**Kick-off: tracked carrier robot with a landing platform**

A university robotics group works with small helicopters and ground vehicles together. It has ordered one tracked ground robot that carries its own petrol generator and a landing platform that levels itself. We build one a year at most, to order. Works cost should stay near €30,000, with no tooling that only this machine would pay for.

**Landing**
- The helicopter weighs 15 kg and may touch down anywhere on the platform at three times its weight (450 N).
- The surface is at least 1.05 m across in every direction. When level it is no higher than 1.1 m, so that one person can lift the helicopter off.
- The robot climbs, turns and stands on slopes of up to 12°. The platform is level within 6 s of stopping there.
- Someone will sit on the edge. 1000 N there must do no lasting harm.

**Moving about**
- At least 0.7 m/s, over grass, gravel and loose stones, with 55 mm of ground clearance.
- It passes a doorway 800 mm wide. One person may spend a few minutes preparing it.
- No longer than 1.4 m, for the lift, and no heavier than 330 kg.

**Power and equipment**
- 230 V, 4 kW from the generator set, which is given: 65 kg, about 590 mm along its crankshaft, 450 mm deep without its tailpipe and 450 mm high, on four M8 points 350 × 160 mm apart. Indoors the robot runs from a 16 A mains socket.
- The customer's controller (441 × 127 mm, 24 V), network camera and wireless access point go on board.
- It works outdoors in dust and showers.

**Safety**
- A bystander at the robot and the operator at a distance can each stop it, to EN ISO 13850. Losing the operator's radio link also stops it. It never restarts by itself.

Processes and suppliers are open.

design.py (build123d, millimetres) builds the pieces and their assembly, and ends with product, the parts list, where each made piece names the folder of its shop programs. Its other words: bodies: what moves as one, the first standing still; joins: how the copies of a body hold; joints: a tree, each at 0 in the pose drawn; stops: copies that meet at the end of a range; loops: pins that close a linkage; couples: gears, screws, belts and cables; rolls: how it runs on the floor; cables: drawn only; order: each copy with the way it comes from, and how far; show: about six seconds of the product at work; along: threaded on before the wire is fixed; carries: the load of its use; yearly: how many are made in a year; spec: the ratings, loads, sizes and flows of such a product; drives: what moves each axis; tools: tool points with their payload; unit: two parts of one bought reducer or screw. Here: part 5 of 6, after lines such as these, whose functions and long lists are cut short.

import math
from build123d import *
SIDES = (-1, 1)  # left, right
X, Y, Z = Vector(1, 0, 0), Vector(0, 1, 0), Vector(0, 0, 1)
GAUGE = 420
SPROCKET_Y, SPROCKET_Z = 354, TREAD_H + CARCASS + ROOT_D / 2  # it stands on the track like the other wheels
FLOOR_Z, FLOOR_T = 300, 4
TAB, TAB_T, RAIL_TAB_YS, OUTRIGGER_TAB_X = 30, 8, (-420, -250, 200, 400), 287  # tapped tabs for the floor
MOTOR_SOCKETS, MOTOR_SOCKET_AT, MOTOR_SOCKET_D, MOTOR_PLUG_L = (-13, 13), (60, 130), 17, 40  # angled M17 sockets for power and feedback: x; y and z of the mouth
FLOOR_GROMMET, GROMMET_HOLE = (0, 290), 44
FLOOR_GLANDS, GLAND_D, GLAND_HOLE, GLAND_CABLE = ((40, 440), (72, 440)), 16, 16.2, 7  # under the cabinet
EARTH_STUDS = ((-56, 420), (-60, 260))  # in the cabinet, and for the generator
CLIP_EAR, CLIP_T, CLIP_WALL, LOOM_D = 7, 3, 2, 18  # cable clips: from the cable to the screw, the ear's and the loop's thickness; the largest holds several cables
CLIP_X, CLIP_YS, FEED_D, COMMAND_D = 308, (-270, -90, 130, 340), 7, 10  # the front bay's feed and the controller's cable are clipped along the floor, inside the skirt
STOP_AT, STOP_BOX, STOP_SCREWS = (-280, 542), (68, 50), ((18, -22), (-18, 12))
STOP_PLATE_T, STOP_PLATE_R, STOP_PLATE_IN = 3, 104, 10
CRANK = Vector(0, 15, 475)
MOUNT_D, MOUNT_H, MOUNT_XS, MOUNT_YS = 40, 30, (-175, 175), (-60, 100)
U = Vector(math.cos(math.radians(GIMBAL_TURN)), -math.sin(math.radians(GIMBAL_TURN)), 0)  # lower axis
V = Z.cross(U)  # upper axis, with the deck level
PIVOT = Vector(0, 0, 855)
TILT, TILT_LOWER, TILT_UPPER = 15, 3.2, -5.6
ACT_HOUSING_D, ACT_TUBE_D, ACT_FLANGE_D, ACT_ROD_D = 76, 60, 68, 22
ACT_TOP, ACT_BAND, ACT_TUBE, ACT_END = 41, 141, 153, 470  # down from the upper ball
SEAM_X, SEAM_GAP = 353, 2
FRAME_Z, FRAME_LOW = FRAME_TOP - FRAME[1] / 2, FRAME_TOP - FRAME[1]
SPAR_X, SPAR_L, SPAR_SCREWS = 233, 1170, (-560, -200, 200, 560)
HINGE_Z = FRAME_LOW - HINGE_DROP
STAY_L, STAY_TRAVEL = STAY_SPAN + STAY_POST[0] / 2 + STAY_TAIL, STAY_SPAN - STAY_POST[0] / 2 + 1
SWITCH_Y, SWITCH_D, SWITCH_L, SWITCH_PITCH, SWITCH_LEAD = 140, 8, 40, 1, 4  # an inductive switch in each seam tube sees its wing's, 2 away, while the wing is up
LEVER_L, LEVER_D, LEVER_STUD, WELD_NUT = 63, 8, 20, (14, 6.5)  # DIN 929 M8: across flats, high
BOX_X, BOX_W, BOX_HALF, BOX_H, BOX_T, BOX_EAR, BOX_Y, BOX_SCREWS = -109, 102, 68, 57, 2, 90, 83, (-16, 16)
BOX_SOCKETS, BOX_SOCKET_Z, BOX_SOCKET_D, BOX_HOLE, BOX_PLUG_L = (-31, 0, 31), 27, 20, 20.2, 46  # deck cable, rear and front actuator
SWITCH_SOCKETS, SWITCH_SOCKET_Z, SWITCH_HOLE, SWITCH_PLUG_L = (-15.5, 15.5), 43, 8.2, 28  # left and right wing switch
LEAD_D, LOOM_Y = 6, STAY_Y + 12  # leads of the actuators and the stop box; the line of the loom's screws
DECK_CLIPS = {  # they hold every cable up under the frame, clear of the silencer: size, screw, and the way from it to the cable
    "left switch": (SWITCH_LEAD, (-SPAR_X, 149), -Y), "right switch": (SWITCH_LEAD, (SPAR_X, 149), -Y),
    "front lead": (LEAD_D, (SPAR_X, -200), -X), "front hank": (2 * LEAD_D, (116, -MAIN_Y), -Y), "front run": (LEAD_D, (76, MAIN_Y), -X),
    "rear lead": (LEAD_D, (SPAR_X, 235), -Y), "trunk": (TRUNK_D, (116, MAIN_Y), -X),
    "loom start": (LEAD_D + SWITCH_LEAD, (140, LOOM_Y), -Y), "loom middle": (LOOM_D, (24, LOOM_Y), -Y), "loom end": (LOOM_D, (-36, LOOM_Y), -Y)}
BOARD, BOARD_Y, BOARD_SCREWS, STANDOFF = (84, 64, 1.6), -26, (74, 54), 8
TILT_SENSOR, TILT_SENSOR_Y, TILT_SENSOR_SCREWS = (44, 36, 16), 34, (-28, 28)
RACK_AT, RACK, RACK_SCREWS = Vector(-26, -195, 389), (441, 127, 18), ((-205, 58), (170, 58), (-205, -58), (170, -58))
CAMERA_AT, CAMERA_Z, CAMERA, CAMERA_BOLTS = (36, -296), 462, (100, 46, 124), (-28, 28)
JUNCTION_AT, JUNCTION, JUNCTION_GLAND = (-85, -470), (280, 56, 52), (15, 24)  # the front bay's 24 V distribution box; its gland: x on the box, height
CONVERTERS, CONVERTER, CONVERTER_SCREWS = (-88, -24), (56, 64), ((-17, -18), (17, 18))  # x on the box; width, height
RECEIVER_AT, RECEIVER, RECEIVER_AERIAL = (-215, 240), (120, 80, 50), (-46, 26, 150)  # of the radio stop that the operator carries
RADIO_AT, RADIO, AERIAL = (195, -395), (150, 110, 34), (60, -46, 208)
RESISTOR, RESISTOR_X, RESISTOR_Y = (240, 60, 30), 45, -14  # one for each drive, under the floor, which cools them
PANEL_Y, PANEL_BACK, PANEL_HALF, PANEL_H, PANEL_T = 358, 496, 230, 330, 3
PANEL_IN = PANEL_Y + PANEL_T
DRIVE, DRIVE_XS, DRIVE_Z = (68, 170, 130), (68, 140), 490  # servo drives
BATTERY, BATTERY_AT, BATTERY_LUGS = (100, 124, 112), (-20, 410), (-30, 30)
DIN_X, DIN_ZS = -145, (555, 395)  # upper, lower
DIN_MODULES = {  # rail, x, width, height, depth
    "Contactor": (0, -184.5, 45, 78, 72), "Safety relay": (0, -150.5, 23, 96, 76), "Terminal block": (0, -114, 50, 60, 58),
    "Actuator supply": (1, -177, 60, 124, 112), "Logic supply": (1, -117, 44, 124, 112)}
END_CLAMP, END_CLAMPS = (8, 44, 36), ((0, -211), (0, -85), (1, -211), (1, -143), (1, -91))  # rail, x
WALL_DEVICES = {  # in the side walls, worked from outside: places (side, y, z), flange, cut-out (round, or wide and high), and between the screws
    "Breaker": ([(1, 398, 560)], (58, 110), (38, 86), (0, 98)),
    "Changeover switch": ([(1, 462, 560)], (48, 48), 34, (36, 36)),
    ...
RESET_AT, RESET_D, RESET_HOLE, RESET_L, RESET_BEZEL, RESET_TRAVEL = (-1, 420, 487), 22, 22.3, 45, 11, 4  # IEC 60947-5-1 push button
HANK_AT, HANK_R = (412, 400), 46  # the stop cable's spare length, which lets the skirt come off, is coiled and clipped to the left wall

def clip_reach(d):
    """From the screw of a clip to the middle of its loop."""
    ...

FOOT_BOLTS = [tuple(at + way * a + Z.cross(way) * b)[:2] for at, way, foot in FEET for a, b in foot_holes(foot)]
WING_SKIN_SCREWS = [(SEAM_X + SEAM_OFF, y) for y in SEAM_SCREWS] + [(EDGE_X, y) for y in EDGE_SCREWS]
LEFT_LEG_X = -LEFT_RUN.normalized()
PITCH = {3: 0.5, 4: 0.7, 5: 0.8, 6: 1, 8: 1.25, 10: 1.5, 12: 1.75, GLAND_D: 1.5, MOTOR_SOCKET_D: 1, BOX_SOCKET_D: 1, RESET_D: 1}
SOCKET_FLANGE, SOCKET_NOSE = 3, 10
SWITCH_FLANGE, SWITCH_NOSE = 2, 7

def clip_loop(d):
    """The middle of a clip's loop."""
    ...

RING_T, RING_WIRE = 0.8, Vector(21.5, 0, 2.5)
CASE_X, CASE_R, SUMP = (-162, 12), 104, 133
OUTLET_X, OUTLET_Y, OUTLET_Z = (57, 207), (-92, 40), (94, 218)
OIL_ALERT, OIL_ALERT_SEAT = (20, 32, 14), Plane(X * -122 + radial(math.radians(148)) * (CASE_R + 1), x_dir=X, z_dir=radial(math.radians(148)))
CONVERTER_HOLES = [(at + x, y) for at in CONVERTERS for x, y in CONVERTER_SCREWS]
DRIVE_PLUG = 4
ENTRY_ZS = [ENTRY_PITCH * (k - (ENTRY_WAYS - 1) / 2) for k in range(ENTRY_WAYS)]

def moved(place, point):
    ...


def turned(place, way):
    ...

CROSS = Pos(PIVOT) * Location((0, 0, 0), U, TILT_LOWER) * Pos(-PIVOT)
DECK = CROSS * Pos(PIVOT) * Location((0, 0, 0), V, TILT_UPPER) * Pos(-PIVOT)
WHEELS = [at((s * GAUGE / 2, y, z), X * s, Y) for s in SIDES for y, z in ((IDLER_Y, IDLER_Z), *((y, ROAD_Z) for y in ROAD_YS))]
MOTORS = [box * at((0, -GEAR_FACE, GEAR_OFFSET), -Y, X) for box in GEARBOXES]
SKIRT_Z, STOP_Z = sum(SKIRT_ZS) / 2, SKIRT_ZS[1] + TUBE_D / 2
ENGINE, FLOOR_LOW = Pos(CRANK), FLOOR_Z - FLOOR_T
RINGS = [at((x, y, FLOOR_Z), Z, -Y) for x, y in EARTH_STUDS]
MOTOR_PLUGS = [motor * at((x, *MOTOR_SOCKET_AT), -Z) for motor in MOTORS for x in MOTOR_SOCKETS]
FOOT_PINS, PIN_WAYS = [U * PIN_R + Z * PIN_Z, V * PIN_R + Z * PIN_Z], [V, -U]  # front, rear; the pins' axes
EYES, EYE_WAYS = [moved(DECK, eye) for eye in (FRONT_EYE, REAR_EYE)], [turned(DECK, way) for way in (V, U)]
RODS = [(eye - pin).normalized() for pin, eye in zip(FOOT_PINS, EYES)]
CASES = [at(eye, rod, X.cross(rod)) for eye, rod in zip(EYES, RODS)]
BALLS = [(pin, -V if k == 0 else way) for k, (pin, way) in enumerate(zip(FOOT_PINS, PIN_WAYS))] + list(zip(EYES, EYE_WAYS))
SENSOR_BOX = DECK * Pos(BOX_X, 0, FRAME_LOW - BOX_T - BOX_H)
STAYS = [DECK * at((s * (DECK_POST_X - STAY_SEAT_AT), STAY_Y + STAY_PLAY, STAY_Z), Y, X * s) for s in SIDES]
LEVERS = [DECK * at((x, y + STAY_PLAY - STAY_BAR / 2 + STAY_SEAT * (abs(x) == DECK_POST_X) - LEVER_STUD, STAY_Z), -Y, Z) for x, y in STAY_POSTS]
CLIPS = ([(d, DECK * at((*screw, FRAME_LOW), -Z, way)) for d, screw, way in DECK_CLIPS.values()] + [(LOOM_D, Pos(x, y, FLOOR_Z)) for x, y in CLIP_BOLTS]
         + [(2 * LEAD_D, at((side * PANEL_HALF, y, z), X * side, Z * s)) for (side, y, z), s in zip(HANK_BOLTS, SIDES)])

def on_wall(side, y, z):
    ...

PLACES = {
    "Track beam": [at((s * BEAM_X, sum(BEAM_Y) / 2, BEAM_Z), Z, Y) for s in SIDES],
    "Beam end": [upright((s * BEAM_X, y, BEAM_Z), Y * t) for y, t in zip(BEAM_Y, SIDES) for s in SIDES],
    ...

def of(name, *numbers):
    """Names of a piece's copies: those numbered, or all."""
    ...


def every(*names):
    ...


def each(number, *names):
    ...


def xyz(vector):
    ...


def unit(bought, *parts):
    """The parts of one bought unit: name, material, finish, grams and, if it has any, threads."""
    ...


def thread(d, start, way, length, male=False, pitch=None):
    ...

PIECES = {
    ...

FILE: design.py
    **unit("modular controller 24 V 20 W: eight-slot backplane, processor, five I/O modules", ("Backplane", "aluminium", "black paint", 1700), ("Processor", "plastic", "#4f86c6 plastic", 280), ("Module", "plastic", "#4f86c6 plastic", 130)),
    **unit("network camera 12 V 6 W with stand", ("Camera stand", "aluminium", "black paint", 200), ("Camera", "plastic", "#b9b9bd plastic", 300), ("Camera lens", "plastic", "black plastic", 30)),
    **unit("sealed junction box 24 V 5 A, with terminal block and two fuses, IP65", ("Distribution box", "plastic", "white plastic", 400, [thread(4, (x, y, JUNCTION[2]), -Z, 8) for x, y in CONVERTER_HOLES])),
    **unit("potted DC/DC converter 24 V to 12 V 2 A, IP67, with leads", ("Converter", "plastic", "black plastic", 380)),
    **unit("radio emergency stop receiver 24 V 3 W, two safety contacts that open when the link is lost, IP65, with aerial", ("Stop receiver", "plastic", "black plastic", 450)),
    **unit("wireless access point 12 V 6 W with aerial", ("Access point", "plastic", "black plastic", 400)),
    **unit("servo drive 230 V 1 kW, 5 A, 15 A peak, with filter, brake output and safe torque off", ("Servo drive", "aluminium", "#4a4d52 paint", 1700)),
    **unit("braking resistor 47 ohm 400 W, aluminium clad, IP65, with thermal switch", ("Braking resistor", "aluminium", "aluminium", 850)),
    **unit("top hat rail EN 60715, 35 x 7.5 x 140", ("Mounting rail", "steel", "zinc steel", 50)),
    **unit("end clamp for a top hat rail, rail clip", ("End clamp", "pa66", "grey plastic", 10)),
    **unit("circuit breaker 230 V 16 A with 30 mA earth-fault trip, panel mounted under a sealed flap, IP54", ("Breaker", "plastic", "white plastic", 260)),
    **unit("changeover switch 230 V 20 A, two poles, panel mounted, IP65", ("Changeover switch", "plastic", "grey plastic", 180)),
    **unit("isolator switch 24 V 20 A, two poles, lockable, panel mounted, IP65", ("Isolator", "plastic", "#c0281e plastic", 150)),
    **unit("reset push button switch, 22 mm, 24 V 3 A, 1 NO, spring return, IP65", ("Reset switch", "plastic", "black plastic", 28, [thread(RESET_D, (0, 0, 0), -Z, 12, True)]), ("Reset button", "plastic", "#2458a6 plastic", 3)),
    **unit("contactor 230 V 18 A, four poles and a mirror contact, 24 V coil, rail clip", ("Contactor", "plastic", "grey plastic", 480)),
    **unit("safety relay 24 V, two channels, monitored manual reset, four 6 A contacts, rail clip", ("Safety relay", "plastic", "yellow plastic", 190)),
    **unit("panel inlet IEC 60309 230 V 16 A with cap, IP44", ("Mains inlet", "plastic", "#2458a6 plastic", 130)),
    **unit("filter fan 24 V 3 W, 40 m3/h, IP54", ("Filter fan", "plastic", "grey plastic", 150)),
    **unit("outlet filter, IP54", ("Outlet filter", "plastic", "grey plastic", 60)),
    **unit("split cable entry frame with six sealing and strain-relief grommets, IP54", ("Cable entry", "pa6", "black plastic", 35)),
    **unit("terminal block, 32 ways and earth, 250 V 10 A, rail clip", ("Terminal block", "plastic", "grey plastic", 120)),
    **unit("power supply 230 V to 24 V 240 W, rail clip", ("Actuator supply", "aluminium", "aluminium", 1000)),
    **unit("power supply 230 V to 24 V 120 W, rail clip", ("Logic supply", "aluminium", "aluminium", 650)),
    **unit("lead-acid backup module 24 V 3.2 Ah with charger, fuse and deep-discharge cut-off", ("Backup battery", "plastic", "#3a3a3c plastic", 3300)),
    **unit("two-axis inclinometer 24 V, 0 to 5 V outputs", ("Inclinometer", "aluminium", "black paint", 80, [thread(3, (x, 0, 0), Z, 6) for x in TILT_SENSOR_SCREWS])),

    **unit("emergency stop switch in a white box with side gland, 24 V 3 A, 2 NC", ("Stop box", "abs", "white plastic", 125, [thread(4, (x, y, 0), Z, 11) for x, y in STOP_SCREWS]), ("Stop button", "pa6", "red plastic", 14)),
}

HANDS, ENDS = ("left", "right"), ("front", "rear")
WHEEL_NAMES = [f"{hand} {wheel}" for hand in HANDS for wheel in ("idler", "front road wheel", "rear road wheel")]
WHEEL_HUBS = ["Idler-1", *of("Road wheel hub", 1, 2), "Idler-2", *of("Road wheel hub", 3, 4)]
WHEEL_DISCS = [[], *(of("Road wheel disc", k, k + 1) for k in (1, 3)), [], *(of("Road wheel disc", k, k + 1) for k in (5, 7))]
WHEEL_RIMS = [[], *(of("Road wheel rim", k, k + 1) for k in (1, 3)), [], *(of("Road wheel rim", k, k + 1) for k in (5, 7))]
WING_SCREWS = len(WING_SKIN_SCREWS)
GENERATOR = [copy for name, piece in PIECES.items() if piece.get("bought", "").startswith("petrol generator") for copy in of(name)]


def pair(name, k):
    """The two copies that belong to side or station k, counted from 1."""
    return of(name, 2 * k - 1, 2 * k)


def four(name, k):
    return of(name, *range(4 * k - 3, 4 * k + 1))


def wing_nuts(k):
    """On the wing's post: for the lever, the level screw and the backing screw."""
    return of("Weld nut", k + 2, k + 4, k + 6)


def wing_screws(k):
    return of("Skin screw", *range(WING_SCREWS * (k - 1) + 1, WING_SCREWS * k + 1))


DECK_SCREWS = of("Skin screw")[2 * WING_SCREWS:]
WIDE_RIBS = every("Front main rib", "Rear main rib", "Stay rib")
CLIP_COPIES = [f"Cable clip {d}-{[size for size, _ in CLIPS[:k]].count(d)}" for k, (d, _) in enumerate(CLIPS, 1)]
ON_DECK, ON_CHASSIS = slice(len(DECK_CLIPS)), slice(len(DECK_CLIPS), None)  # of the clips and their screws
LEVER_BODIES = [(f"{hand} inner lever", "deck") for hand in HANDS] + [(f"{hand} outer lever", f"{hand} wing") for hand in HANDS]
LEVER_LOOSE, LEVER_OUT = 3 * 360, 13 * 360  # its point is out of the seat; it is off its thread
BODIES = {
    "chassis": of("Track beam"),
    **{name: [hub, *discs, *rims, *pair("Wheel bearing outer", k), f"Hub cap-{k}"] for k, (name, hub, discs, rims) in enumerate(zip(WHEEL_NAMES, WHEEL_HUBS, WHEEL_DISCS, WHEEL_RIMS), 1)},
    **{f"{hand} sprocket": each(k, "Sprocket", "Grease nipple", "Sprocket shaft", "Gearbox key", "Sprocket washer", "Sprocket screw", "Shaft spacer", "Circlip", "Gearbox output")
       + pair("Key", k) + pair("Shaft bearing inner", k) for k, hand in enumerate(HANDS, 1)},
    **{f"{hand} rotor": each(k, "Motor rotor", "Gearbox input") for k, hand in enumerate(HANDS, 1)},
    "cross": every("Gimbal cross", "Pivot screw"),
    "deck": every("Yoke cheek", "Yoke plate", "Yoke screw", "Pedestal base", "Pedestal", "Pedestal top", "Gusset", "Deck lug", "Deck spar", "Deck rib", "Deck stub", "Seam tube", "Deck hinge lug", "Hinge screw", "Float screw",
                  "Hinge washer", "Hinge spring", "Stay post", "Stay screw", "Wing switch", "Switch nut", "Deck skin", "Sensor box", "Sensor lid", "Deck socket", "Deck plug", "Actuator socket", "Actuator plug", "Socket nut",
                  "Switch socket", "Switch plug", "Switch socket nut", "Standoff", "Actuator board", "Board screw", "Inclinometer", "Box screw")
            + WIDE_RIBS + DECK_SCREWS + CLIP_COPIES[ON_DECK] + of("Clip screw")[ON_DECK] + pair("Weld nut", 1) + [copy for name in ("Pivot bush", "Rod end ball", "Actuator pin", "Pin nut") for copy in pair(name, 2)],
    **{f"{hand} wing": each(k, "Wing edge", "Wing seam tube", "Wing skin", "Wing post", "Level screw", "Backing screw") + of("Stay nut", k, k + 2) + wing_nuts(k) + pair("Wing rib", k) + pair("Wing hinge lug", k) + wing_screws(k)
       for k, hand in enumerate(HANDS, 1)},
    **{name: [lever] for (name, _), lever in zip(LEVER_BODIES, every("Clamping lever", "Wing lever"))},
    **{f"{hand} stay": each(k, "Stay bar") for k, hand in enumerate(HANDS, 1)},
    **{f"{end} rod": each(k, "Actuator rod", "Rod end", "Rod end nut") for k, end in enumerate(ENDS, 1)},
    **{f"{end} actuator": each(k, "Actuator housing", "Actuator band", "Actuator motor", "Actuator tube") + pair("Actuator stop", k) + each(k + 2, "Rod end", "Rod end nut") for k, end in enumerate(ENDS, 1)},
    **{f"{end} screw": each(k, "Actuator screw") for k, end in enumerate(ENDS, 1)},
    "stop button": of("Stop button"),
    "reset button": of("Reset button"),
}


def joint(name, kind, on, moves, point, axis, **more):
    return {"name": name, "type": kind, "on": on, "moves": moves, "at": xyz(point), "axis": xyz(axis), **more}


def loosened(hand):
    return {f"{hand} {which} lever": LEVER_LOOSE for which in ("inner", "outer")}


JOINTS = [
    *[joint(f"{hand} sprocket", "hinge", "chassis", f"{hand} sprocket", (s * GAUGE / 2, SPROCKET_Y, SPROCKET_Z), X) for hand, s in zip(HANDS, SIDES)],
    *[joint(f"{hand} rotor", "hinge", "chassis", f"{hand} rotor", motor.position, Y) for hand, motor in zip(HANDS, MOTORS)],
    *[joint(name, "hinge", "chassis", name, wheel.position, X) for name, wheel in zip(WHEEL_NAMES, WHEELS)],
    joint("deck lower axis", "hinge", "chassis", "cross", PIVOT, U, range=[-TILT - TILT_LOWER, TILT - TILT_LOWER], holds_by=each(2, "Actuator tube", "Actuator rod")),
    joint("deck upper axis", "hinge", "cross", "deck", PIVOT, turned(CROSS, V), range=[-TILT - TILT_UPPER, TILT - TILT_UPPER], holds_by=each(1, "Actuator tube", "Actuator rod")),
    *[joint(f"{end} foot", "ball", "chassis", f"{end} rod", pin, rod) for end, pin, rod in zip(ENDS, FOOT_PINS, RODS)],
    *[joint(f"{end} stroke", "slide", f"{end} rod", f"{end} actuator", eye, rod) for end, eye, rod in zip(ENDS, EYES, RODS)],
    *[joint(f"{end} screw", "hinge", f"{end} actuator", f"{end} screw", eye - rod * ACT_TUBE, rod) for end, eye, rod in zip(ENDS, EYES, RODS)],
    *[joint(f"{hand} stay", "slide", "deck", f"{hand} stay", STAYS[k - 1].position, turned(DECK, X * -s), range=[0, STAY_TRAVEL], after=loosened(hand), holds_by=each(k, "Clamping lever", "Stay bar"))
      for k, hand, s in zip((1, 2), HANDS, SIDES)],
    # The wings fold for passing doors. Unless both wing switches are made, the controller keeps the deck within 10 degrees of the chassis, and a folded wing 19 from the tripod
    *[joint(f"{hand} wing", "hinge", "deck", f"{hand} wing", moved(DECK, (s * SEAM_X, 0, HINGE_Z)), turned(DECK, Y * s), range=[0, 90], after={**loosened(hand), f"{hand} stay": STAY_TRAVEL},
            holds_by=each(k, "Stay bar", "Level screw")) for k, hand, s in zip((1, 2), HANDS, SIDES)],
    *[joint(name, "screw", on, name, lever.position, turned(lever, Z), pitch=PITCH[LEVER_D], range=[0, LEVER_OUT], comes_out=True) for (name, on), lever in zip(LEVER_BODIES, LEVERS)],
    joint("emergency stop", "slide", "chassis", "stop button", PLACES["Stop button"][0].position, -Z, range=[0, 5], holds_by=each(1, "Stop button", "Stop box")),
    joint("reset", "slide", "chassis", "reset button", PLACES["Reset button"][0].position, X, range=[0, RESET_TRAVEL], holds_by=each(1, "Reset button", "Reset switch")),
]


def joined(kind, *pairs):
    """Joins each of the first copies to each of the second."""
    return [[a, b, kind] for firsts, seconds in pairs for a in firsts for b in seconds]


# Welds are MIG fillets, laid from below wherever a skin or the floor lies on top; the skirt's panels are tacked.
# The tripod and the skirt are tacked together while their feet and tabs are bolted to the floor tray, and the hinge lugs while one bar runs through all four of a wing.
# Screws without a lock nut take threadlocker.
# The cabinet's foot and door, and the sensor box's lid, are bedded on sealant
ON_RAILS = [(f"{name}-1", rail, x) for name, (rail, x, *_) in DIN_MODULES.items()] + [(copy, *spot) for copy, spot in zip(of("End clamp"), END_CLAMPS)]
TAB_MEMBERS = [rail for rail in of("Floor rail") for _ in RAIL_TAB_YS] + of("Outrigger", 2, 5, 1, 1, 7, 3, 3, 8, 4, 4, 7, 6, 6, 8)
JOINS = [
    *[join for k in (1, 2) for join in joined(
        "weld", (each(k, "Track beam"), of("Beam end", k, k + 2) + of("Take-up channel", k, k + 2) + pair("Axle boss", k) + pair("Post", k) + each(k, "Drive plate") + ["Beam tie-1"]),
        (of("Take-up channel", k, k + 2), pair("Take-up web", k)), (each(k, "Floor rail"), pair("Post", k) + of("Outrigger", 3 * k - 2, 3 * k - 1, 3 * k, 7, 8) + each(k, "Drive plate")),
        (each(k, "Drive plate"), ["Beam tie-2"]), (each(k, "Bolt sleeve"), of("Cross member")), (pair("Skirt rail", k), pair("Skirt upright", k) + pair("Skirt panel", k) + pair("Skirt strap", k)),
        (each(k, "Actuator foot"), pair("Foot lug", k)), (each(k, "Gusset"), pair("Deck lug", k) + ["Deck spar-2", ("Front main rib-1", "Deck rib-3")[k - 1]]),
        (each(k, "Deck spar"), of("Deck rib") + WIDE_RIBS + four("Deck stub", k)), (each(k, "Seam tube"), four("Deck stub", k) + pair("Deck hinge lug", k)), (each(k, "Stay post"), each(4 * k - 1, "Deck stub")),
        (each(k, "Wing seam tube"), pair("Wing rib", k) + pair("Wing hinge lug", k)), (each(k, "Wing edge"), pair("Wing rib", k)), (each(k, "Wing post"), each(2 * k, "Wing rib")))],
    *[[a, b, "weld"] for a, b in zip(TAB_MEMBERS + every("Skirt strap", "Skirt upright", "Stay post") + of("Wing post") * 3, every("Floor tab", "Skirt tab", "Nose tab", "Weld nut"))],
    *joined("weld", *[([hub], discs) for hub, discs in zip(WHEEL_HUBS, WHEEL_DISCS)], *[([disc], [rim]) for disc, rim in zip(of("Road wheel disc"), of("Road wheel rim"))], (of("Stop plate"), ["Skirt rail-2"]),
            (of("Right leg"), every("Rear leg", "Left leg", "Pivot lug") + ["Actuator foot-1"]), (of("Rear leg"), ["Actuator foot-2"]), (of("Left leg"), of("Left foot")),
            (of("Yoke plate"), of("Yoke cheek")), (of("Pedestal"), every("Pedestal base", "Pedestal top")), (every("Pedestal", "Pedestal top"), WIDE_RIBS[:2]),
            (of("Drive panel"), every("Cabinet frame", "Cabinet roof") + of("Cabinet foot", 1, 2, 3)), (of("Cabinet frame"), of("Cabinet roof") + of("Cabinet foot", 4, 5))),
    *joined("press", *[([hub], pair("Wheel bearing outer", k) + each(k, "Hub cap")) for k, hub in enumerate(WHEEL_HUBS, 1)], *[(each(k, "Sprocket shaft"), pair("Shaft bearing inner", k)) for k in (1, 2)],
            *[(each(k, "Pivot lug"), each(k, "Pivot bush")) for k in (1, 2)], *[(each(k, "Yoke cheek"), each(k + 2, "Pivot bush")) for k in (1, 2)],
            (of("Right leg"), of("Tube plug"))),
    *joined("tie", (of("Cable tie"), of("Rear leg"))),
    *joined("clamp", *[(each(rail + 1, "Mounting rail"), [copy]) for copy, rail, _ in ON_RAILS]),
]


def put(names, way=None, travel=0, **more):
    return {"put": names, **({"from": xyz(way), "travel": travel} if way else {}), **more}


def by_path(names, *moves):
    return {"put": names, "path": [xyz(move) for move in moves]}


def one_by_one(names, travel):
    """Screws, nuts and the like, each along its own axis; those that share an axis go in together."""
    ways = {}
    for copy in names:
        name, _, k = copy.rpartition("-")
        ways.setdefault(tuple(xyz(turned(PLACES[name][int(k) - 1], Z))), []).append(copy)
    return [put(together, Vector(way), travel) for way, together in ways.items()]


def aside(name, steps, way, travel):
    return [{"group": name, "steps": steps}, put([f"@{name}"], way, travel)]


def track_drive(k, out):
    gear_motor = [put(each(k, "Gearbox case", "Gearbox output", "Gearbox input")), put(each(k, "Motor case", "Motor stator", "Motor rotor", "Motor brake", "Motor encoder"), -Y, 45), *one_by_one(four("Motor screw", k), 25)]
    cartridge = [put(each(k, "Bearing housing")), put(each(2 * k, "Shaft bearing outer", "Shaft bearing inner"), out, 20), put(each(k, "Shaft spacer"), -out, 65),
                 put(each(2 * k - 1, "Shaft bearing outer", "Shaft bearing inner"), -out, 25), put(each(k, "Sprocket shaft"), out, 175), put(each(k, "Circlip"), in_place="opened"), *one_by_one(pair("Key", k) + each(k, "Gearbox key"), 12)]
    return [{"group": f"gear motor {k}", "steps": gear_motor}, by_path([f"@gear motor {k}"], out * -5, Z * -180),
            *aside(f"sprocket bearing {k}", cartridge, out, 130), *one_by_one(four("Housing screw", k), 35), *one_by_one(pair("Motor plug", k), 12)]


def wheel(k, out):
    welded = (WHEEL_DISCS[k - 1], WHEEL_RIMS[k - 1])
    steps = [put([WHEEL_HUBS[k - 1]]), *[put([piece], out * s, 30) for pieces in welded for piece, s in zip(pieces, SIDES)], put(each(2 * k - 1, "Wheel bearing outer", "Wheel bearing inner"), -out, 32), put(each(k, "Wheel spacer"), out, 55),
             put(each(2 * k, "Wheel bearing outer", "Wheel bearing inner"), out, 32)]
    return aside(WHEEL_NAMES[k - 1], steps, out, 95)


def running_gear(k, out):
    """Sprocket and wheels go on one at a time. With the jack screws run in, the idlers stand 29 further back, and the slack track is hooked over the sprocket and levered on; it is changed the same way."""
    wheels = range(3 * k - 2, 3 * k + 1)
    return [*aside(f"sprocket {k}", [put(each(k, "Sprocket")), *one_by_one(each(k, "Grease nipple"), 8)], out, 55), *[step for n in wheels for step in wheel(n, out)],
            put(of("Axle washer", *wheels) + each(k, "Sprocket washer"), out, 20), put(of("Axle screw", *wheels) + each(k, "Sprocket screw"), out, 35), put(of("Hub cap", *wheels), out, 20),
            put(each(k, "Track"), in_place="wound")]


def skirt(k, out):
    steps = [put(each(2 * k - 1, "Skirt rail")), put(pair("Skirt upright", k), Z, 20), *[put([panel], Z, 160) for panel in pair("Skirt panel", k)], put(each(2 * k, "Skirt rail"), Z, 30),
             put(pair("Skirt strap", k), -out, 10), put(pair("Skirt tab", k), -out, 10), *[put([tab], Z.cross(out) * -t, 10) for tab, t in zip(pair("Nose tab", k), SIDES)]]
    if k == 1:
        steps += [put(of("Stop plate"), Z, 10), put(every("Stop box", "Stop button"), Z, 10), *one_by_one(of("Stop screw"), 14)]
    return [{"group": f"skirt {k}", "steps": steps}, by_path([f"@skirt {k}"], Z * 11, out * 360), by_path(of("Skirt bolt")[6 * k - 6:6 * k], Z * 240, out * 600)]


UP, ALONG = turned(DECK, Z), turned(DECK, Y)


def wing(k, out):
    """With the wing held level, its level screw and backing screw are run up to the locked bar and locked."""
    steps = [put(each(k, "Wing seam tube")), put(pair("Wing rib", k), UP, 25), put(each(k, "Wing edge"), out, 10), put(pair("Wing hinge lug", k), -UP, 10), put(each(k, "Wing post"), -UP, 10),
             *one_by_one(wing_nuts(k), 8), put(each(k, "Wing skin"), UP, 30), *one_by_one(wing_screws(k), 12)]
    return [*aside(f"wing {k}", steps, out, 60), put(pair("Hinge washer", k), -UP, 25), *one_by_one(each(k, "Hinge spring"), 10), *one_by_one(each(k, "Hinge screw", "Float screw"), 36),
            put(each(k, "Stay bar"), -out, 180), put(each(k, "Stay screw"), ALONG, 18), put(each(k, "Clamping lever", "Wing lever"), -ALONG, 20),
            *one_by_one(each(k, "Level screw", "Backing screw"), 20), *one_by_one(of("Stay nut", k, k + 2), 16)]


def actuator(k):
    rod = RODS[k - 1]
    steps = [put(each(k, "Actuator housing", "Actuator band", "Actuator motor", "Actuator tube", "Actuator screw", "Actuator rod") + pair("Actuator stop", k))]
    for end, out in ((k, -rod), (k + 2, rod)):
        steps += aside(f"rod end {end}", [put(each(end, "Rod end", "Rod end ball")), put(each(end, "Rod end nut"), -out, 32)], out, 30)
    away = (U, V)[k - 1]
    return [{"group": f"actuator {k}", "steps": steps}, by_path([f"@actuator {k}"], away * 34, Z * -22, X * 500), *one_by_one(of("Actuator pin", k, k + 2), 45),
            by_path(each(k, "Pin nut"), BALLS[k - 1][1] * 16, away * 560), *one_by_one(each(k + 2, "Pin nut"), 16)]


CHASSIS_STEPS = [
    put(of("Track beam")), put(["Beam tie-1"], Z, 80), *one_by_one(every("Axle boss"), 60), *one_by_one(of("Beam end"), 15), put(pair("Take-up channel", 1), -Z, 20), put(pair("Take-up channel", 2), Z, 20),
    put(of("Take-up web"), Z, 80), put(of("Drive plate"), Z, 100), put(["Beam tie-2"], Y, 40), put(of("Post"), Z, 20), put(of("Floor rail"), Z, 20), put(of("Outrigger"), Z, 40), put(of("Floor tab"), Z, 12)]
FLOOR_STEPS = [
    put(of("Floor tray")), put(of("Grommet"), Z, 10), put(every("Earth stud", "Gland", "Braking resistor"), -Z, 60), *one_by_one(of("Resistor screw"), 12),
    put(every("Ring terminal", "Gland nut"), Z, 14), put(of("Earth nut"), Z, 14), put(of("Stop receiver"), Z, 20), *one_by_one(of("Case screw")[-2:], 12)]
TRIPOD_STEPS = [
    put(of("Right leg")), put(of("Rear leg"), V, 20), put(of("Left leg"), LEFT_LEG_X, 30), put(every("Left foot", "Actuator foot"), -Z, 10), put(every("Foot lug", "Pivot lug"), Z, 20),
    *one_by_one(pair("Pivot bush", 1), 12), *one_by_one(of("Tube plug"), 14)]
BOX_STEPS = [
    put(of("Sensor box")), put(every("Deck socket", "Actuator socket", "Switch socket"), ALONG, 12), put(every("Socket nut", "Switch socket nut"), -ALONG, 10), put(every("Standoff", "Inclinometer"), UP, 60),
    *one_by_one(four("Board screw", 1) + pair("Box screw", 1), 10), put(of("Actuator board"), UP, 55), *one_by_one(four("Board screw", 2), 8), put(of("Sensor lid"), UP, 10)]
DECK_STEPS = [
    put(of("Pedestal")), put(of("Pedestal top"), UP, 10), put(WIDE_RIBS[:1], -ALONG, 10), put(WIDE_RIBS[1:], ALONG, 10), put(of("Deck spar"), UP, 25), put(every("Deck rib", "Deck stub"), UP, 25), put(of("Seam tube"), UP, 25),
    *[step for k in (1, 2) for step in aside(f"fork {k}", [put(each(k, "Gusset")), put(pair("Deck lug", k), -UP, 10)], UP, 50)],  # each fork is welded and reamed on the bench
    put(every("Deck hinge lug", "Stay post"), -UP, 30), put(of("Pedestal base"), -UP, 10), *one_by_one(pair("Weld nut", 1), 8),
    *aside("yoke", [put(of("Yoke plate")), put(of("Yoke cheek"), -UP, 10), *one_by_one(pair("Pivot bush", 2), 12)], -UP, 10), *one_by_one(of("Yoke screw"), 20),
    *aside("sensor box", BOX_STEPS, -UP, 70), *one_by_one(of("Box screw")[2:], 10), *[put([name], turned(DECK, X * -s), 24) for name, s in zip(every("Wing switch", "Switch nut"), SIDES * 2)],
    put(CLIP_COPIES[ON_DECK], -UP, 10), *one_by_one(of("Clip screw")[ON_DECK], 10), put(of("Deck skin"), UP, 30), *one_by_one(DECK_SCREWS, 12), *wing(1, turned(DECK, -X)), *wing(2, turned(DECK, X))]
CABINET_STEPS = [
    put(of("Drive panel")), put(of("Cabinet frame"), Y, 10), put(of("Cabinet roof"), Z, 10), put(of("Cabinet foot"), -Z, 10), put(every("Reset switch", "Reset button"), -X, 50), put(of("Reset nut"), X, 46),
    by_path(of("Mounting rail"), X * 30, Y * 160), *one_by_one(of("Rail screw"), 12),
    *[by_path([copy], X * 150, Y * 160) for copy, _, _ in sorted(ON_RAILS, key=lambda device: device[2])], put(every("Servo drive", "Backup battery"), Y, 150), *one_by_one(of("Drive screw"), 10),
    *one_by_one(every(*WALL_DEVICES), 55), *one_by_one(of("Wall screw"), 12)]
TRIPOD_BOLTS = len(FOOT_BOLTS)
ORDER = [
    *CHASSIS_STEPS, *track_drive(1, -X), *track_drive(2, X),
    *aside("floor", FLOOR_STEPS, Z, 50), *one_by_one(of("Floor screw"), 14),
    *aside("cabinet", CABINET_STEPS, Z, 40), *one_by_one(of("Foot screw")[TRIPOD_BOLTS:], 22), by_path(of("Foot nut")[TRIPOD_BOLTS:], Z * -50, Y * 300),
    *aside("generator", [put(GENERATOR), *[put(each(k, "Mount foot", "Mount rubber", "Mount top"), -Z, 28) for k in (1, 2, 3, 4)]], Z, 30), *one_by_one(of("Mount nut"), 22),
    *aside("tripod", TRIPOD_STEPS, Z, 500), *one_by_one(of("Foot screw")[:TRIPOD_BOLTS], 22), *one_by_one(of("Foot nut")[:TRIPOD_BOLTS], 12), put(of("Cable tie"), in_place="tied"),
    put(of("Controller stand"), Z, 160), *one_by_one(of("Stand screw"), 12), put(every("Backplane", "Processor", "Module"), -Y, 20), *one_by_one(of("Backplane screw"), 12),
    put(every("Camera stand", "Distribution box", "Access point"), Z, 20), *one_by_one(of("Case screw")[:-2], 12), put(every("Camera", "Camera lens", "Converter"), Z, 20), put(of("Converter screw"), Z, 72),
    *one_by_one(CLIP_COPIES[ON_CHASSIS], 10), *one_by_one(of("Clip screw")[ON_CHASSIS], 10),
    *one_by_one(of("Stub axle"), 60), *one_by_one(of("Stub washer"), 10), *one_by_one(of("Stub bolt"), 30),
    *[step for k in (1, 2) for step in aside(f"jack {k}", [put(each(k, "Jack screw")), put(each(k, "Jack nut"), Y, 36)], -Y, 215)],
    put(of("Spring seat"), -Y, 145), put(of("Recoil spring"), -Y, 140), put(of("Idler block"), -Y, 100), put(of("Axle"), X, 480), *one_by_one(of("Axle set screw"), 16),
    *aside("cross member", [put(of("Cross member")), put(of("Bolt sleeve"), Z, 70)], -Y, 30), put(of("Sleeve shim"), -Y, 30), put(of("Stud"), -Z, 110), *one_by_one(of("Stud nut"), 22),
    *running_gear(1, -X), *running_gear(2, X),
    put(of("Gimbal cross"), Z, 40), *one_by_one(pair("Pivot screw", 1), 40), *aside("deck", DECK_STEPS, UP, 60), *one_by_one(pair("Pivot screw", 2), 40), *actuator(1), *actuator(2),
    *one_by_one(every("Deck plug", "Actuator plug", "Switch plug"), 12), put(of("Cabinet door"), Y, 10), *one_by_one(of("Door screw"), 12), *skirt(1, -X), *skirt(2, X),
]


def lay(r, *corners, body="chassis", place=Pos()):
    """A stretch of cable along a line of corners, each rounded to r, or as far as its legs allow."""
    points = [moved(place, Vector(corner)) for corner in corners]
    ways = [(b - a).normalized() for a, b in zip(points, points[1:])]
    room = [(b - a).length * (0.48 if 0 < k < len(ways) - 1 else 0.95) for k, (a, b) in enumerate(zip(points, points[1:]))]
    stops = [(points[0], ways[0])]
    for k, (before, after) in enumerate(zip(ways, ways[1:])):
        cut = min(r * math.tan(math.radians(before.get_angle(after)) / 2), room[k], room[k + 1])
        stops += [(points[k + 1] - before * cut, before), (points[k + 1] + after * cut, after)]
    return [[body, xyz(point), xyz(way)] for point, way in stops + [(points[-1], ways[-1])]]


def cable(d, finish, *stretches):
    """Between two stretches it hangs free."""
    return {"d": d, "finish": finish, "through": [stop for stretch in stretches for stop in stretch]}


def wire(d, finish, *corners):
    return cable(d, finish, lay(3.5 * d, *corners))


def terminal(name, side, along=0, out=26):
    """A terminal on top (side 1) or underneath (-1) of a device on the rails."""
    rail, x, _, high, _ = DIN_MODULES[name]
    return Vector(x + along, PANEL_IN + out, DIN_ZS[rail] + side * high / 2)


def drive_terminal(k, side, along=0, out=80):
    return Vector(DRIVE_XS[k] + along, PANEL_IN + out, DRIVE_Z + side * (DRIVE[1] / 2 + DRIVE_PLUG))


def battery_terminal(along, out):
    return Vector(BATTERY_AT[0] + along, PANEL_IN + out, BATTERY_AT[1] + BATTERY[1] / 2)


def wall_terminal(name, inward, along, up):
    side, y, z = WALL_DEVICES[name][0][0]
    return Vector(side * (PANEL_HALF - inward), y + along, z + up)


def entry(side, way, x):
    """A place on the line through one way of a cable entry."""
    _, y, z = WALL_DEVICES["Cable entry"][0][0]
    return Vector(side * x, y, z + ENTRY_ZS[way])


def level(point, z):
    return Vector(point.X, point.Y, z)


def jumper(d, finish, a, b, z, *between):
    return wire(d, finish, a, level(a, z), *between, level(b, z), b)


def on_deck(d, *corners):
    return lay(3.4 * d, *corners, body="deck", place=DECK)


def clipped(name, x=None, y=None):
    """A place on the line through a clip under the deck."""
    d, screw, way = DECK_CLIPS[name]
    loop = Vector(*screw, FRAME_LOW - clip_loop(d).Z) + way * clip_reach(d)
    return Vector(loop.X if x is None else x, loop.Y if y is None else y, loop.Z)


def in_loom(cable_name, x):
    return clipped("loom end", x) + (0, *LOOM[cable_name])


def into_plug(x, y, z, length):
    """Forward from y to a plug on the sensor box, which stands out by length."""
    tail = Vector(BOX_X + x, BOX_HALF + length, FRAME_LOW - BOX_T - BOX_H + z)
    return Vector(tail.X, y, tail.Z), tail


def into_box(k, cable_name, behind=0):
    return into_plug(BOX_SOCKETS[k], in_loom(cable_name, 0).Y + behind, BOX_SOCKET_Z, SOCKET_FLANGE + SOCKET_NOSE + BOX_PLUG_L)


def from_switch(k, *corners):
    """From a wing switch down under the spar, and on to its plug."""
    side, clip = SIDES[k], f"{HANDS[k]} switch"
    tail = Vector(side * (SEAM_X - SWITCH_L), SWITCH_Y, FRAME_Z)
    plug = into_plug(SWITCH_SOCKETS[k], corners[-1].Y if corners else SWITCH_Y, SWITCH_SOCKET_Z, SWITCH_FLANGE + SWITCH_NOSE + SWITCH_PLUG_L)
    return cable(SWITCH_LEAD, SOOT, on_deck(SWITCH_LEAD, tail, tail - X * side * 16, clipped(clip, side * (SPAR_X + 26)), clipped(clip, side * (SPAR_X - 30)), *corners, *plug))


def in_box(d, *corners):
    """The last corner lies over a plug of the board."""
    return cable(d, SOOT, lay(3.2 * d, *corners, (*corners[-1][:2], BOX_T + STANDOFF + BOARD[2]), body="deck", place=SENSOR_BOX))


def from_gland(k, *corners):
    gland = Vector(ACT_HOUSING_D / 2 + 6, 0, -(ACT_BAND + ACT_TUBE) / 2)
    return lay(60, moved(CASES[k], gland), moved(CASES[k], gland + X * 30), *corners, body=f"{ENDS[k]} actuator")


def to_motor(d, k, way, slot, *corners):
    """From a drive through the cable entry, round the cabinet's side, down through the floor's grommet and forward to the motor's plug; corners are given for the right side."""
    side, start = SIDES[k], drive_terminal(k, -1, SIDES[k] * 18 * way, 112)
    end, hole = moved(MOTOR_PLUGS[2 * k + (k + way) % 2], Z * MOTOR_PLUG_L), Vector(FLOOR_GROMMET[0] + side * slot[0], FLOOR_GROMMET[1] + slot[1])
    outside = [(side * x, y, z) for x, y, z in corners]
    return wire(d, "orange rubber", start, level(start, entry(side, way, 0).Z), entry(side, way, side * start.X + 60), entry(side, way, corners[0][0]), *outside,
                level(hole, corners[-1][2]), level(hole, end.Z), end + Y * 30, end)


def to_resistor(k):
    (x, y), side, low = FLOOR_GLANDS[k], SIDES[k], FLOOR_LOW - RESISTOR[2] + 12
    start, end = Vector(side * (RESISTOR_X + 20), RESISTOR_Y + RESISTOR[0] / 2, low), drive_terminal(k, -1, -20, 62)
    return wire(GLAND_CABLE, WHITE, start, start + Y * 220, (x, y - 50, low - 32), (x, y, low - 32), (x, y, 330), level(end, 375), end)


def hank(centre, along, r, turns, side_by_side):
    """The corners of a coil that begins at its top, where it runs along; each turn lies beside the last."""
    angles = [math.radians(45 * k + 22.5) for k in range(-1, round(8 * turns) + 1)]
    return [centre + (along * math.sin(a) + Z * math.cos(a)) * r / math.cos(math.pi / 8) + side_by_side * (min(a / math.tau, 1) - 0.5) for a in angles]


LOOM = {"trunk": (3.4, -2), "front": (-5, -2.6), "rear": (0.4, 5.9), "switch": (-5.6, 3.6)}  # y and z in the loom's clips
FRONT_HANK = hank(clipped("front hank") - Z * 30, -X, 30, 1, Y * -LEAD_D)
STOP_HANK = hank(Vector(-PANEL_HALF - clip_loop(2 * LEAD_D).Z, *HANK_AT), -Y, HANK_R, 1.5, X * -LEAD_D)
STOP_GLAND = Vector(STOP_AT[0] - STOP_BOX[0] / 2 - 13, STOP_AT[1] + 12, STOP_Z + STOP_PLATE_T + 24)
RECEIVER_GLAND = Vector(RECEIVER_AT[0], RECEIVER_AT[1] + RECEIVER[1] / 2 + 14, FLOOR_Z + RECEIVER[2] / 2)
JUNCTION_TOP = Vector(*JUNCTION_AT, FLOOR_Z + JUNCTION[2])
BEIGE, WHITE, SOOT, ASH, EARTH, RED, BLUE = "#d9c9a3 rubber", "white rubber", "black rubber", "#8f8f92 rubber", "#9acd32 rubber", "red rubber", "#3f9ad0 rubber"
FEED_X, COMMAND_X, FEED_Z = CLIP_X - COMMAND_D / 2, CLIP_X + FEED_D / 2, FLOOR_Z + clip_loop(LOOM_D).Z
BAY_FEED, RACK_FEED, FAN_FEED, MAIN_IN, TRUNK_IN, RACK_IN = (
    terminal("Terminal block", side, along, out) for side, along, out in ((1, 18, 28), (-1, -6, 40), (-1, 20, 24), (-1, 4, 29), (-1, 17, 38), (1, 6, 40)))
STOP_IN, RADIO_IN, RESET_IN = (terminal("Safety relay", -1, along, out) for along, out in ((-6, 48), (6, 44), (0, RESET_AT[1] - PANEL_IN)))
SOURCE_IN, FAN_IN = wall_terminal("Changeover switch", 44, 0, -16), wall_terminal("Filter fan", 25, 0, 0)

#   230 V, 16 A: generator or mains inlet > changeover switch > breaker > contactor and logic supply; none of it reaches the front bay
#   Earth: the generator's neutral and frame, the mounting rails and the floor tray's own studs, so that the breaker's earth-fault trip works on either source
#   230 V, switched, 11 A: contactor > both servo drives and the actuator supply
#   24 V, 10 A: actuator supply > terminal block > deck cable (4 x 1 + 12 x 0.35 mm2) > actuator board, through its 8 A fuse
#   24 V, 5 A (3 A used): logic supply > backup battery > isolator > terminal block > controller, distribution box, stop receiver, cabinet fan, sensors, safety relay > contactor coil and motor brakes
#     the isolator switches the robot off, and leaves the battery nothing but its charger; left on, the battery's own cut-off opens at 21 V
#     the deck's sensors take it through the actuator board's 0.5 A fuse
#   0 V: the returns of both 24 V rails are bridged at the terminal block, and only there; the board's command and enable inputs return through this bridge
#   3.3 V, 50 mA: the actuator board's regulator > its bridges' reference and mode pins
#   12 V, 2 x 0.5 A: thin beige cable > distribution box > converters > camera, access point; so the link stays up when the engine stalls
# Loads and inputs
#   track motors (5 A, 15 A peak) and their brakes (24 V, 0.5 A): servo drives, thick orange cables, 4 x 1 + 2 x 0.5 mm2
#   motor encoders: servo drives, thin orange cables
#   braking resistors (215 W each, down 15 degrees at full speed) and their thermal switches: each drive's chopper and fault input, white cables
#   actuators (2.5 A, 3.5 A peak) and their position sensors: actuator board, grey cables, 2 x 1 + 3 x 0.5 mm2; their end switches open the motor's circuit inside them
#   inclinometer, position sensors and wing switches, on a return of their own: actuator board > deck cable > terminal block > thick beige cable > controller
#     the positions give the deck's angles to the chassis without homing; the controller commands the board (24 V, divided there) and the drives the same way
#     the wing switches are in series, so that a folded wing and a broken lead both take away the signal that frees the deck's last 5 degrees
#   stop button (grey cable) and radio stop receiver (black cable), in series on both channels > safety relay, whose four contacts open
#     the contactor's coil and the brakes, the drives' safe torque off, the enable line of the actuator board, and an input on which the controller clears its commands
#   reset button, in series with the contactor's mirror contact > safety relay: nothing is powered until it is pressed and let go, and nothing moves until a new command comes
#   camera and controller: Ethernet to the access point
CABLES = [
    wire(3, EARTH, moved(RINGS[0], RING_WIRE), moved(RINGS[0], RING_WIRE + X * 18), (-78, 372, 330), (-78, 372, 500), level(terminal("Terminal block", -1, 14, 11), 512), terminal("Terminal block", -1, 14, 11)),
    wire(3, EARTH, moved(RINGS[1], RING_WIRE), moved(RINGS[1], RING_WIRE + X * 70), (EARTH_STUDS[1][0], 145, 336), (EARTH_STUDS[1][0], MOUNT_YS[1] + 22, 336)),
    wire(8, SOOT, CRANK + (185, OUTLET_Y[1], 125), (185, 120, 600), (268, 200, 480), (268, 330, 385), (268, 410, 381), entry(1, 4, 268), entry(1, 4, 204), level(SOURCE_IN, 420), SOURCE_IN),
    wire(6, SOOT, wall_terminal("Mains inlet", 24, 0, 22), wall_terminal("Mains inlet", 24, 0, 40), wall_terminal("Changeover switch", 24, 0, -34), wall_terminal("Changeover switch", 24, 0, -16)),
    jumper(6, SOOT, wall_terminal("Changeover switch", 12, 0, -16), wall_terminal("Breaker", 12, 0, -42), 497),
    jumper(6, SOOT, wall_terminal("Breaker", 44, -6, 42), terminal("Contactor", 1, -12, 31), 622),
    wire(5, SOOT, wall_terminal("Breaker", 44, 10, 42), wall_terminal("Breaker", 44, 10, 60), (-50, 414, 620), (-50, 414, 500), level(terminal("Logic supply", 1, -8, 65), 500), terminal("Logic supply", 1, -8, 65)),
    wire(5, SOOT, terminal("Contactor", -1, -6, 40), terminal("Actuator supply", 1, -13.5, 40)),
    wire(7, SOOT, terminal("Contactor", -1, 12, 18), level(terminal("Contactor", -1, 12, 18), 492), (14, 379, 492), (14, 379, 608), level(drive_terminal(0, 1, -14), 608), drive_terminal(0, 1, -14)),
    jumper(7, SOOT, drive_terminal(0, 1, 12), drive_terminal(1, 1, -12), 608),
    to_resistor(0), to_resistor(1),
    jumper(4, RED, terminal("Logic supply", 1, 12, 84), battery_terminal(-36, 84), 487),

    wire(5, RED, battery_terminal(0, 96), level(battery_terminal(0, 96), 494), wall_terminal("Isolator", 48, -7, 7)),
    wire(5, RED, wall_terminal("Isolator", 48, 7, 7), (-156, 471, 494), (MAIN_IN.X, 466, 512), level(MAIN_IN, 507), MAIN_IN),
    jumper(5, RED, terminal("Actuator supply", 1, 10, 36), terminal("Terminal block", -1, -16, 36), 480),
    wire(3, RED, FAN_IN, FAN_IN - X * 20, (185, 482, 388), (-76, 482, 388), (-76, 482, 510), level(FAN_FEED, 510), FAN_FEED),
    wire(4, BLUE, moved(on_wall(*RESET_AT), Z * -RESET_L), level(RESET_IN, RESET_AT[2]), RESET_IN),
    wire(LEAD_D, SOOT, RECEIVER_GLAND, RECEIVER_GLAND + Y * 30, (-258, 372, 312), (-262, 430, 330), entry(-1, 2, 262), entry(-1, 2, 120), level(entry(-1, 2, 120), 470), level(RADIO_IN, 470), RADIO_IN),
    jumper(5, BLUE, terminal("Terminal block", 1, -8, 40), drive_terminal(0, 1, -12, 110), 602, (-122, 450, 602)),
    jumper(5, BLUE, drive_terminal(0, 1, 12, 110), drive_terminal(1, 1, -12, 110), 602),
    jumper(4, RED, terminal("Safety relay", 1, -4, 48), terminal("Contactor", 1, 2, 48), 618),
    jumper(4, RED, terminal("Safety relay", 1, 4, 16), terminal("Terminal block", 1, -4, 16), 618),
    *[to_motor(9, k, 0, (9, 8), (316, 404, 372), (296, 318, 430), (120, 312, 400)) for k in (0, 1)],
    *[to_motor(6, k, 1, (5, -9), (300, 410, 384), (280, 304, 414), (130, 298, 384)) for k in (0, 1)],
    # The stop cable and the controller's cable stay inside the skirt, clear of the tracks
    cable(LEAD_D, ASH, lay(20, STOP_GLAND, STOP_GLAND - X * 22, (-344, 500, 446), (-262, 476, 446), STOP_HANK[0], STOP_HANK[1])[:-1], lay(HANK_R, *STOP_HANK)[1:-1],
          lay(20, STOP_HANK[-2], STOP_HANK[-1] + Y * 4, (-280, 448, 370), entry(-1, 5, 280), entry(-1, 5, 172), level(entry(-1, 5, 172), 470), level(STOP_IN, 470), STOP_IN)[1:]),
    cable(COMMAND_D, BEIGE, lay(150, (-159, RACK_AT.Y - RACK[2] - 46, 390), (-159, -340, 385), (-146, -385, 470), (-50, -420, 486), (60, -376, 442), (210, -345, 426), (270, -356, 426))[:-1],
          lay(34, (210, -345, 426), (326, -366, 426), (COMMAND_X, -360, FEED_Z), (COMMAND_X, CLIP_YS[-1] + 40, FEED_Z), (325, 376, 428), entry(1, 5, 306), entry(1, 5, 190), (190, 486, 618), (RACK_IN.X, 486, 618),
              level(RACK_IN, 618), RACK_IN)[1:]),
    cable(FEED_D, BEIGE, lay(150, JUNCTION_TOP + (JUNCTION_GLAND[0], 0, JUNCTION_GLAND[1]), (-70, -470, 404), (40, -474, 416), (120, -450, 454), (230, -372, 440), (266, -358, 438))[:-1],
          lay(22, (230, -372, 440), (302, -344, 436), (FEED_X, -330, FEED_Z), (FEED_X, CLIP_YS[-1] + 16, FEED_Z), (266, 404, 340), entry(1, 2, 266), entry(1, 2, 194), (194, 433, 353), (194, 433, 624),
              (BAY_FEED.X, 433, 624), level(BAY_FEED, 612), BAY_FEED)[1:]),
    cable(5, WHITE, lay(60, (-231, -295, 350), (-231, -350, 350), (-100, -362, 322), (-68, -368, 362), (-72, -370, 436), (-4, -374, 434), (-2, -380, 352), (-46, -386, 356), (-42, -392, 420), (30, -402, 440),
                        (84, -412, 420), (92, -420, 318), (RADIO_AT[0] - RADIO[0] / 2, -420, 318))),
    cable(5, SOOT, lay(60, (20, -330, CAMERA_Z - 21), (20, -330, 420), (78, -376, 392), (96, -385, 318), (RADIO_AT[0] - RADIO[0] / 2, -385, 318))),
    cable(5, WHITE, lay(80, (-238, -305, 400), (-238, -380, 370), (-326, -366, 350), (-324, -290, 455), (-322, -140, 380), (-322, 300, 330), (-324, 400, 340))[:-1],
          lay(16, (-323, 350, 335), (-324, 400, 340), entry(-1, 4, 324), entry(-1, 4, 158), level(entry(-1, 4, 158), 478), level(RACK_FEED, 478), RACK_FEED)[1:]),
    cable(3, SOOT, lay(30, JUNCTION_TOP + (CONVERTERS[0], 44, 28), (-173, -400, 380), (-165, -350, 303), (14, -345, 303), (24, -310, 330), (20, -308, CAMERA_Z - 21))),
    cable(3, SOOT, lay(30, JUNCTION_TOP + (CONVERTERS[1], 44, 28), (-109, -400, 380), (-90, -410, 303), (90, -436, 303), (RADIO_AT[0] - RADIO[0] / 2, -436, 316))),
    *[wire(3, SOOT, *[JUNCTION_TOP + (x + 14, y, z) for y, z in ((44, 12), (58, 12), (58, -22), (JUNCTION[1] / 2, -22))]) for x in CONVERTERS],
    wire(3, SOOT, CRANK + (CASE_X[0], -101, 58), CRANK + (-150, -101, 58), *[CRANK + OIL_ALERT_SEAT.from_local_coords((x, 6, 8)) for x in (-18, -OIL_ALERT[0] / 2)]),  # engine switch to oil alert, and on to its switch
    wire(3, "yellow rubber", *[CRANK + OIL_ALERT_SEAT.from_local_coords((-4, -OIL_ALERT[1] / 2 - out, 10)) for out in (0, 16)], CRANK + (-120, -116, 4), CRANK + (-106, -130, -34), CRANK + (-88, -130, -40), CRANK + (-88, -CASE_R - 12, -40)),
    cable(5, WHITE, lay(20, CRANK + (-236, 204, 19), CRANK + (-236, 204, -10), CRANK + (-236, 190, -50))),  # the float bowl's drain hose
    # Only the bights from the actuators' glands and from the last tie to the first clips hang free
    cable(LEAD_D, ASH, from_gland(0, (206, -234, 774), (250, -218, 786)),
          on_deck(LEAD_D, (252, -226, 880), clipped("front lead", y=-232), clipped("front lead", y=FRONT_HANK[0].Y), FRONT_HANK[0])[:-1], lay(30, *FRONT_HANK, body="deck", place=DECK)[1:-1],
          on_deck(LEAD_D, FRONT_HANK[-1], clipped("front run", y=FRONT_HANK[-1].Y), clipped("front run", y=120), in_loom("front", clipped("front run").X), in_loom("front", -44), *into_box(2, "front"))[1:]),
    cable(LEAD_D, ASH, from_gland(1, (214, 190, 790), (256, 206, 822)),
          on_deck(LEAD_D, (272, 222, 894), clipped("rear lead", 270), clipped("rear lead", 210), clipped("loom start", 170) + Y * 2, clipped("loom start", 110) + Y * 2, in_loom("rear", 60), in_loom("rear", -56), *into_box(1, "rear"))),
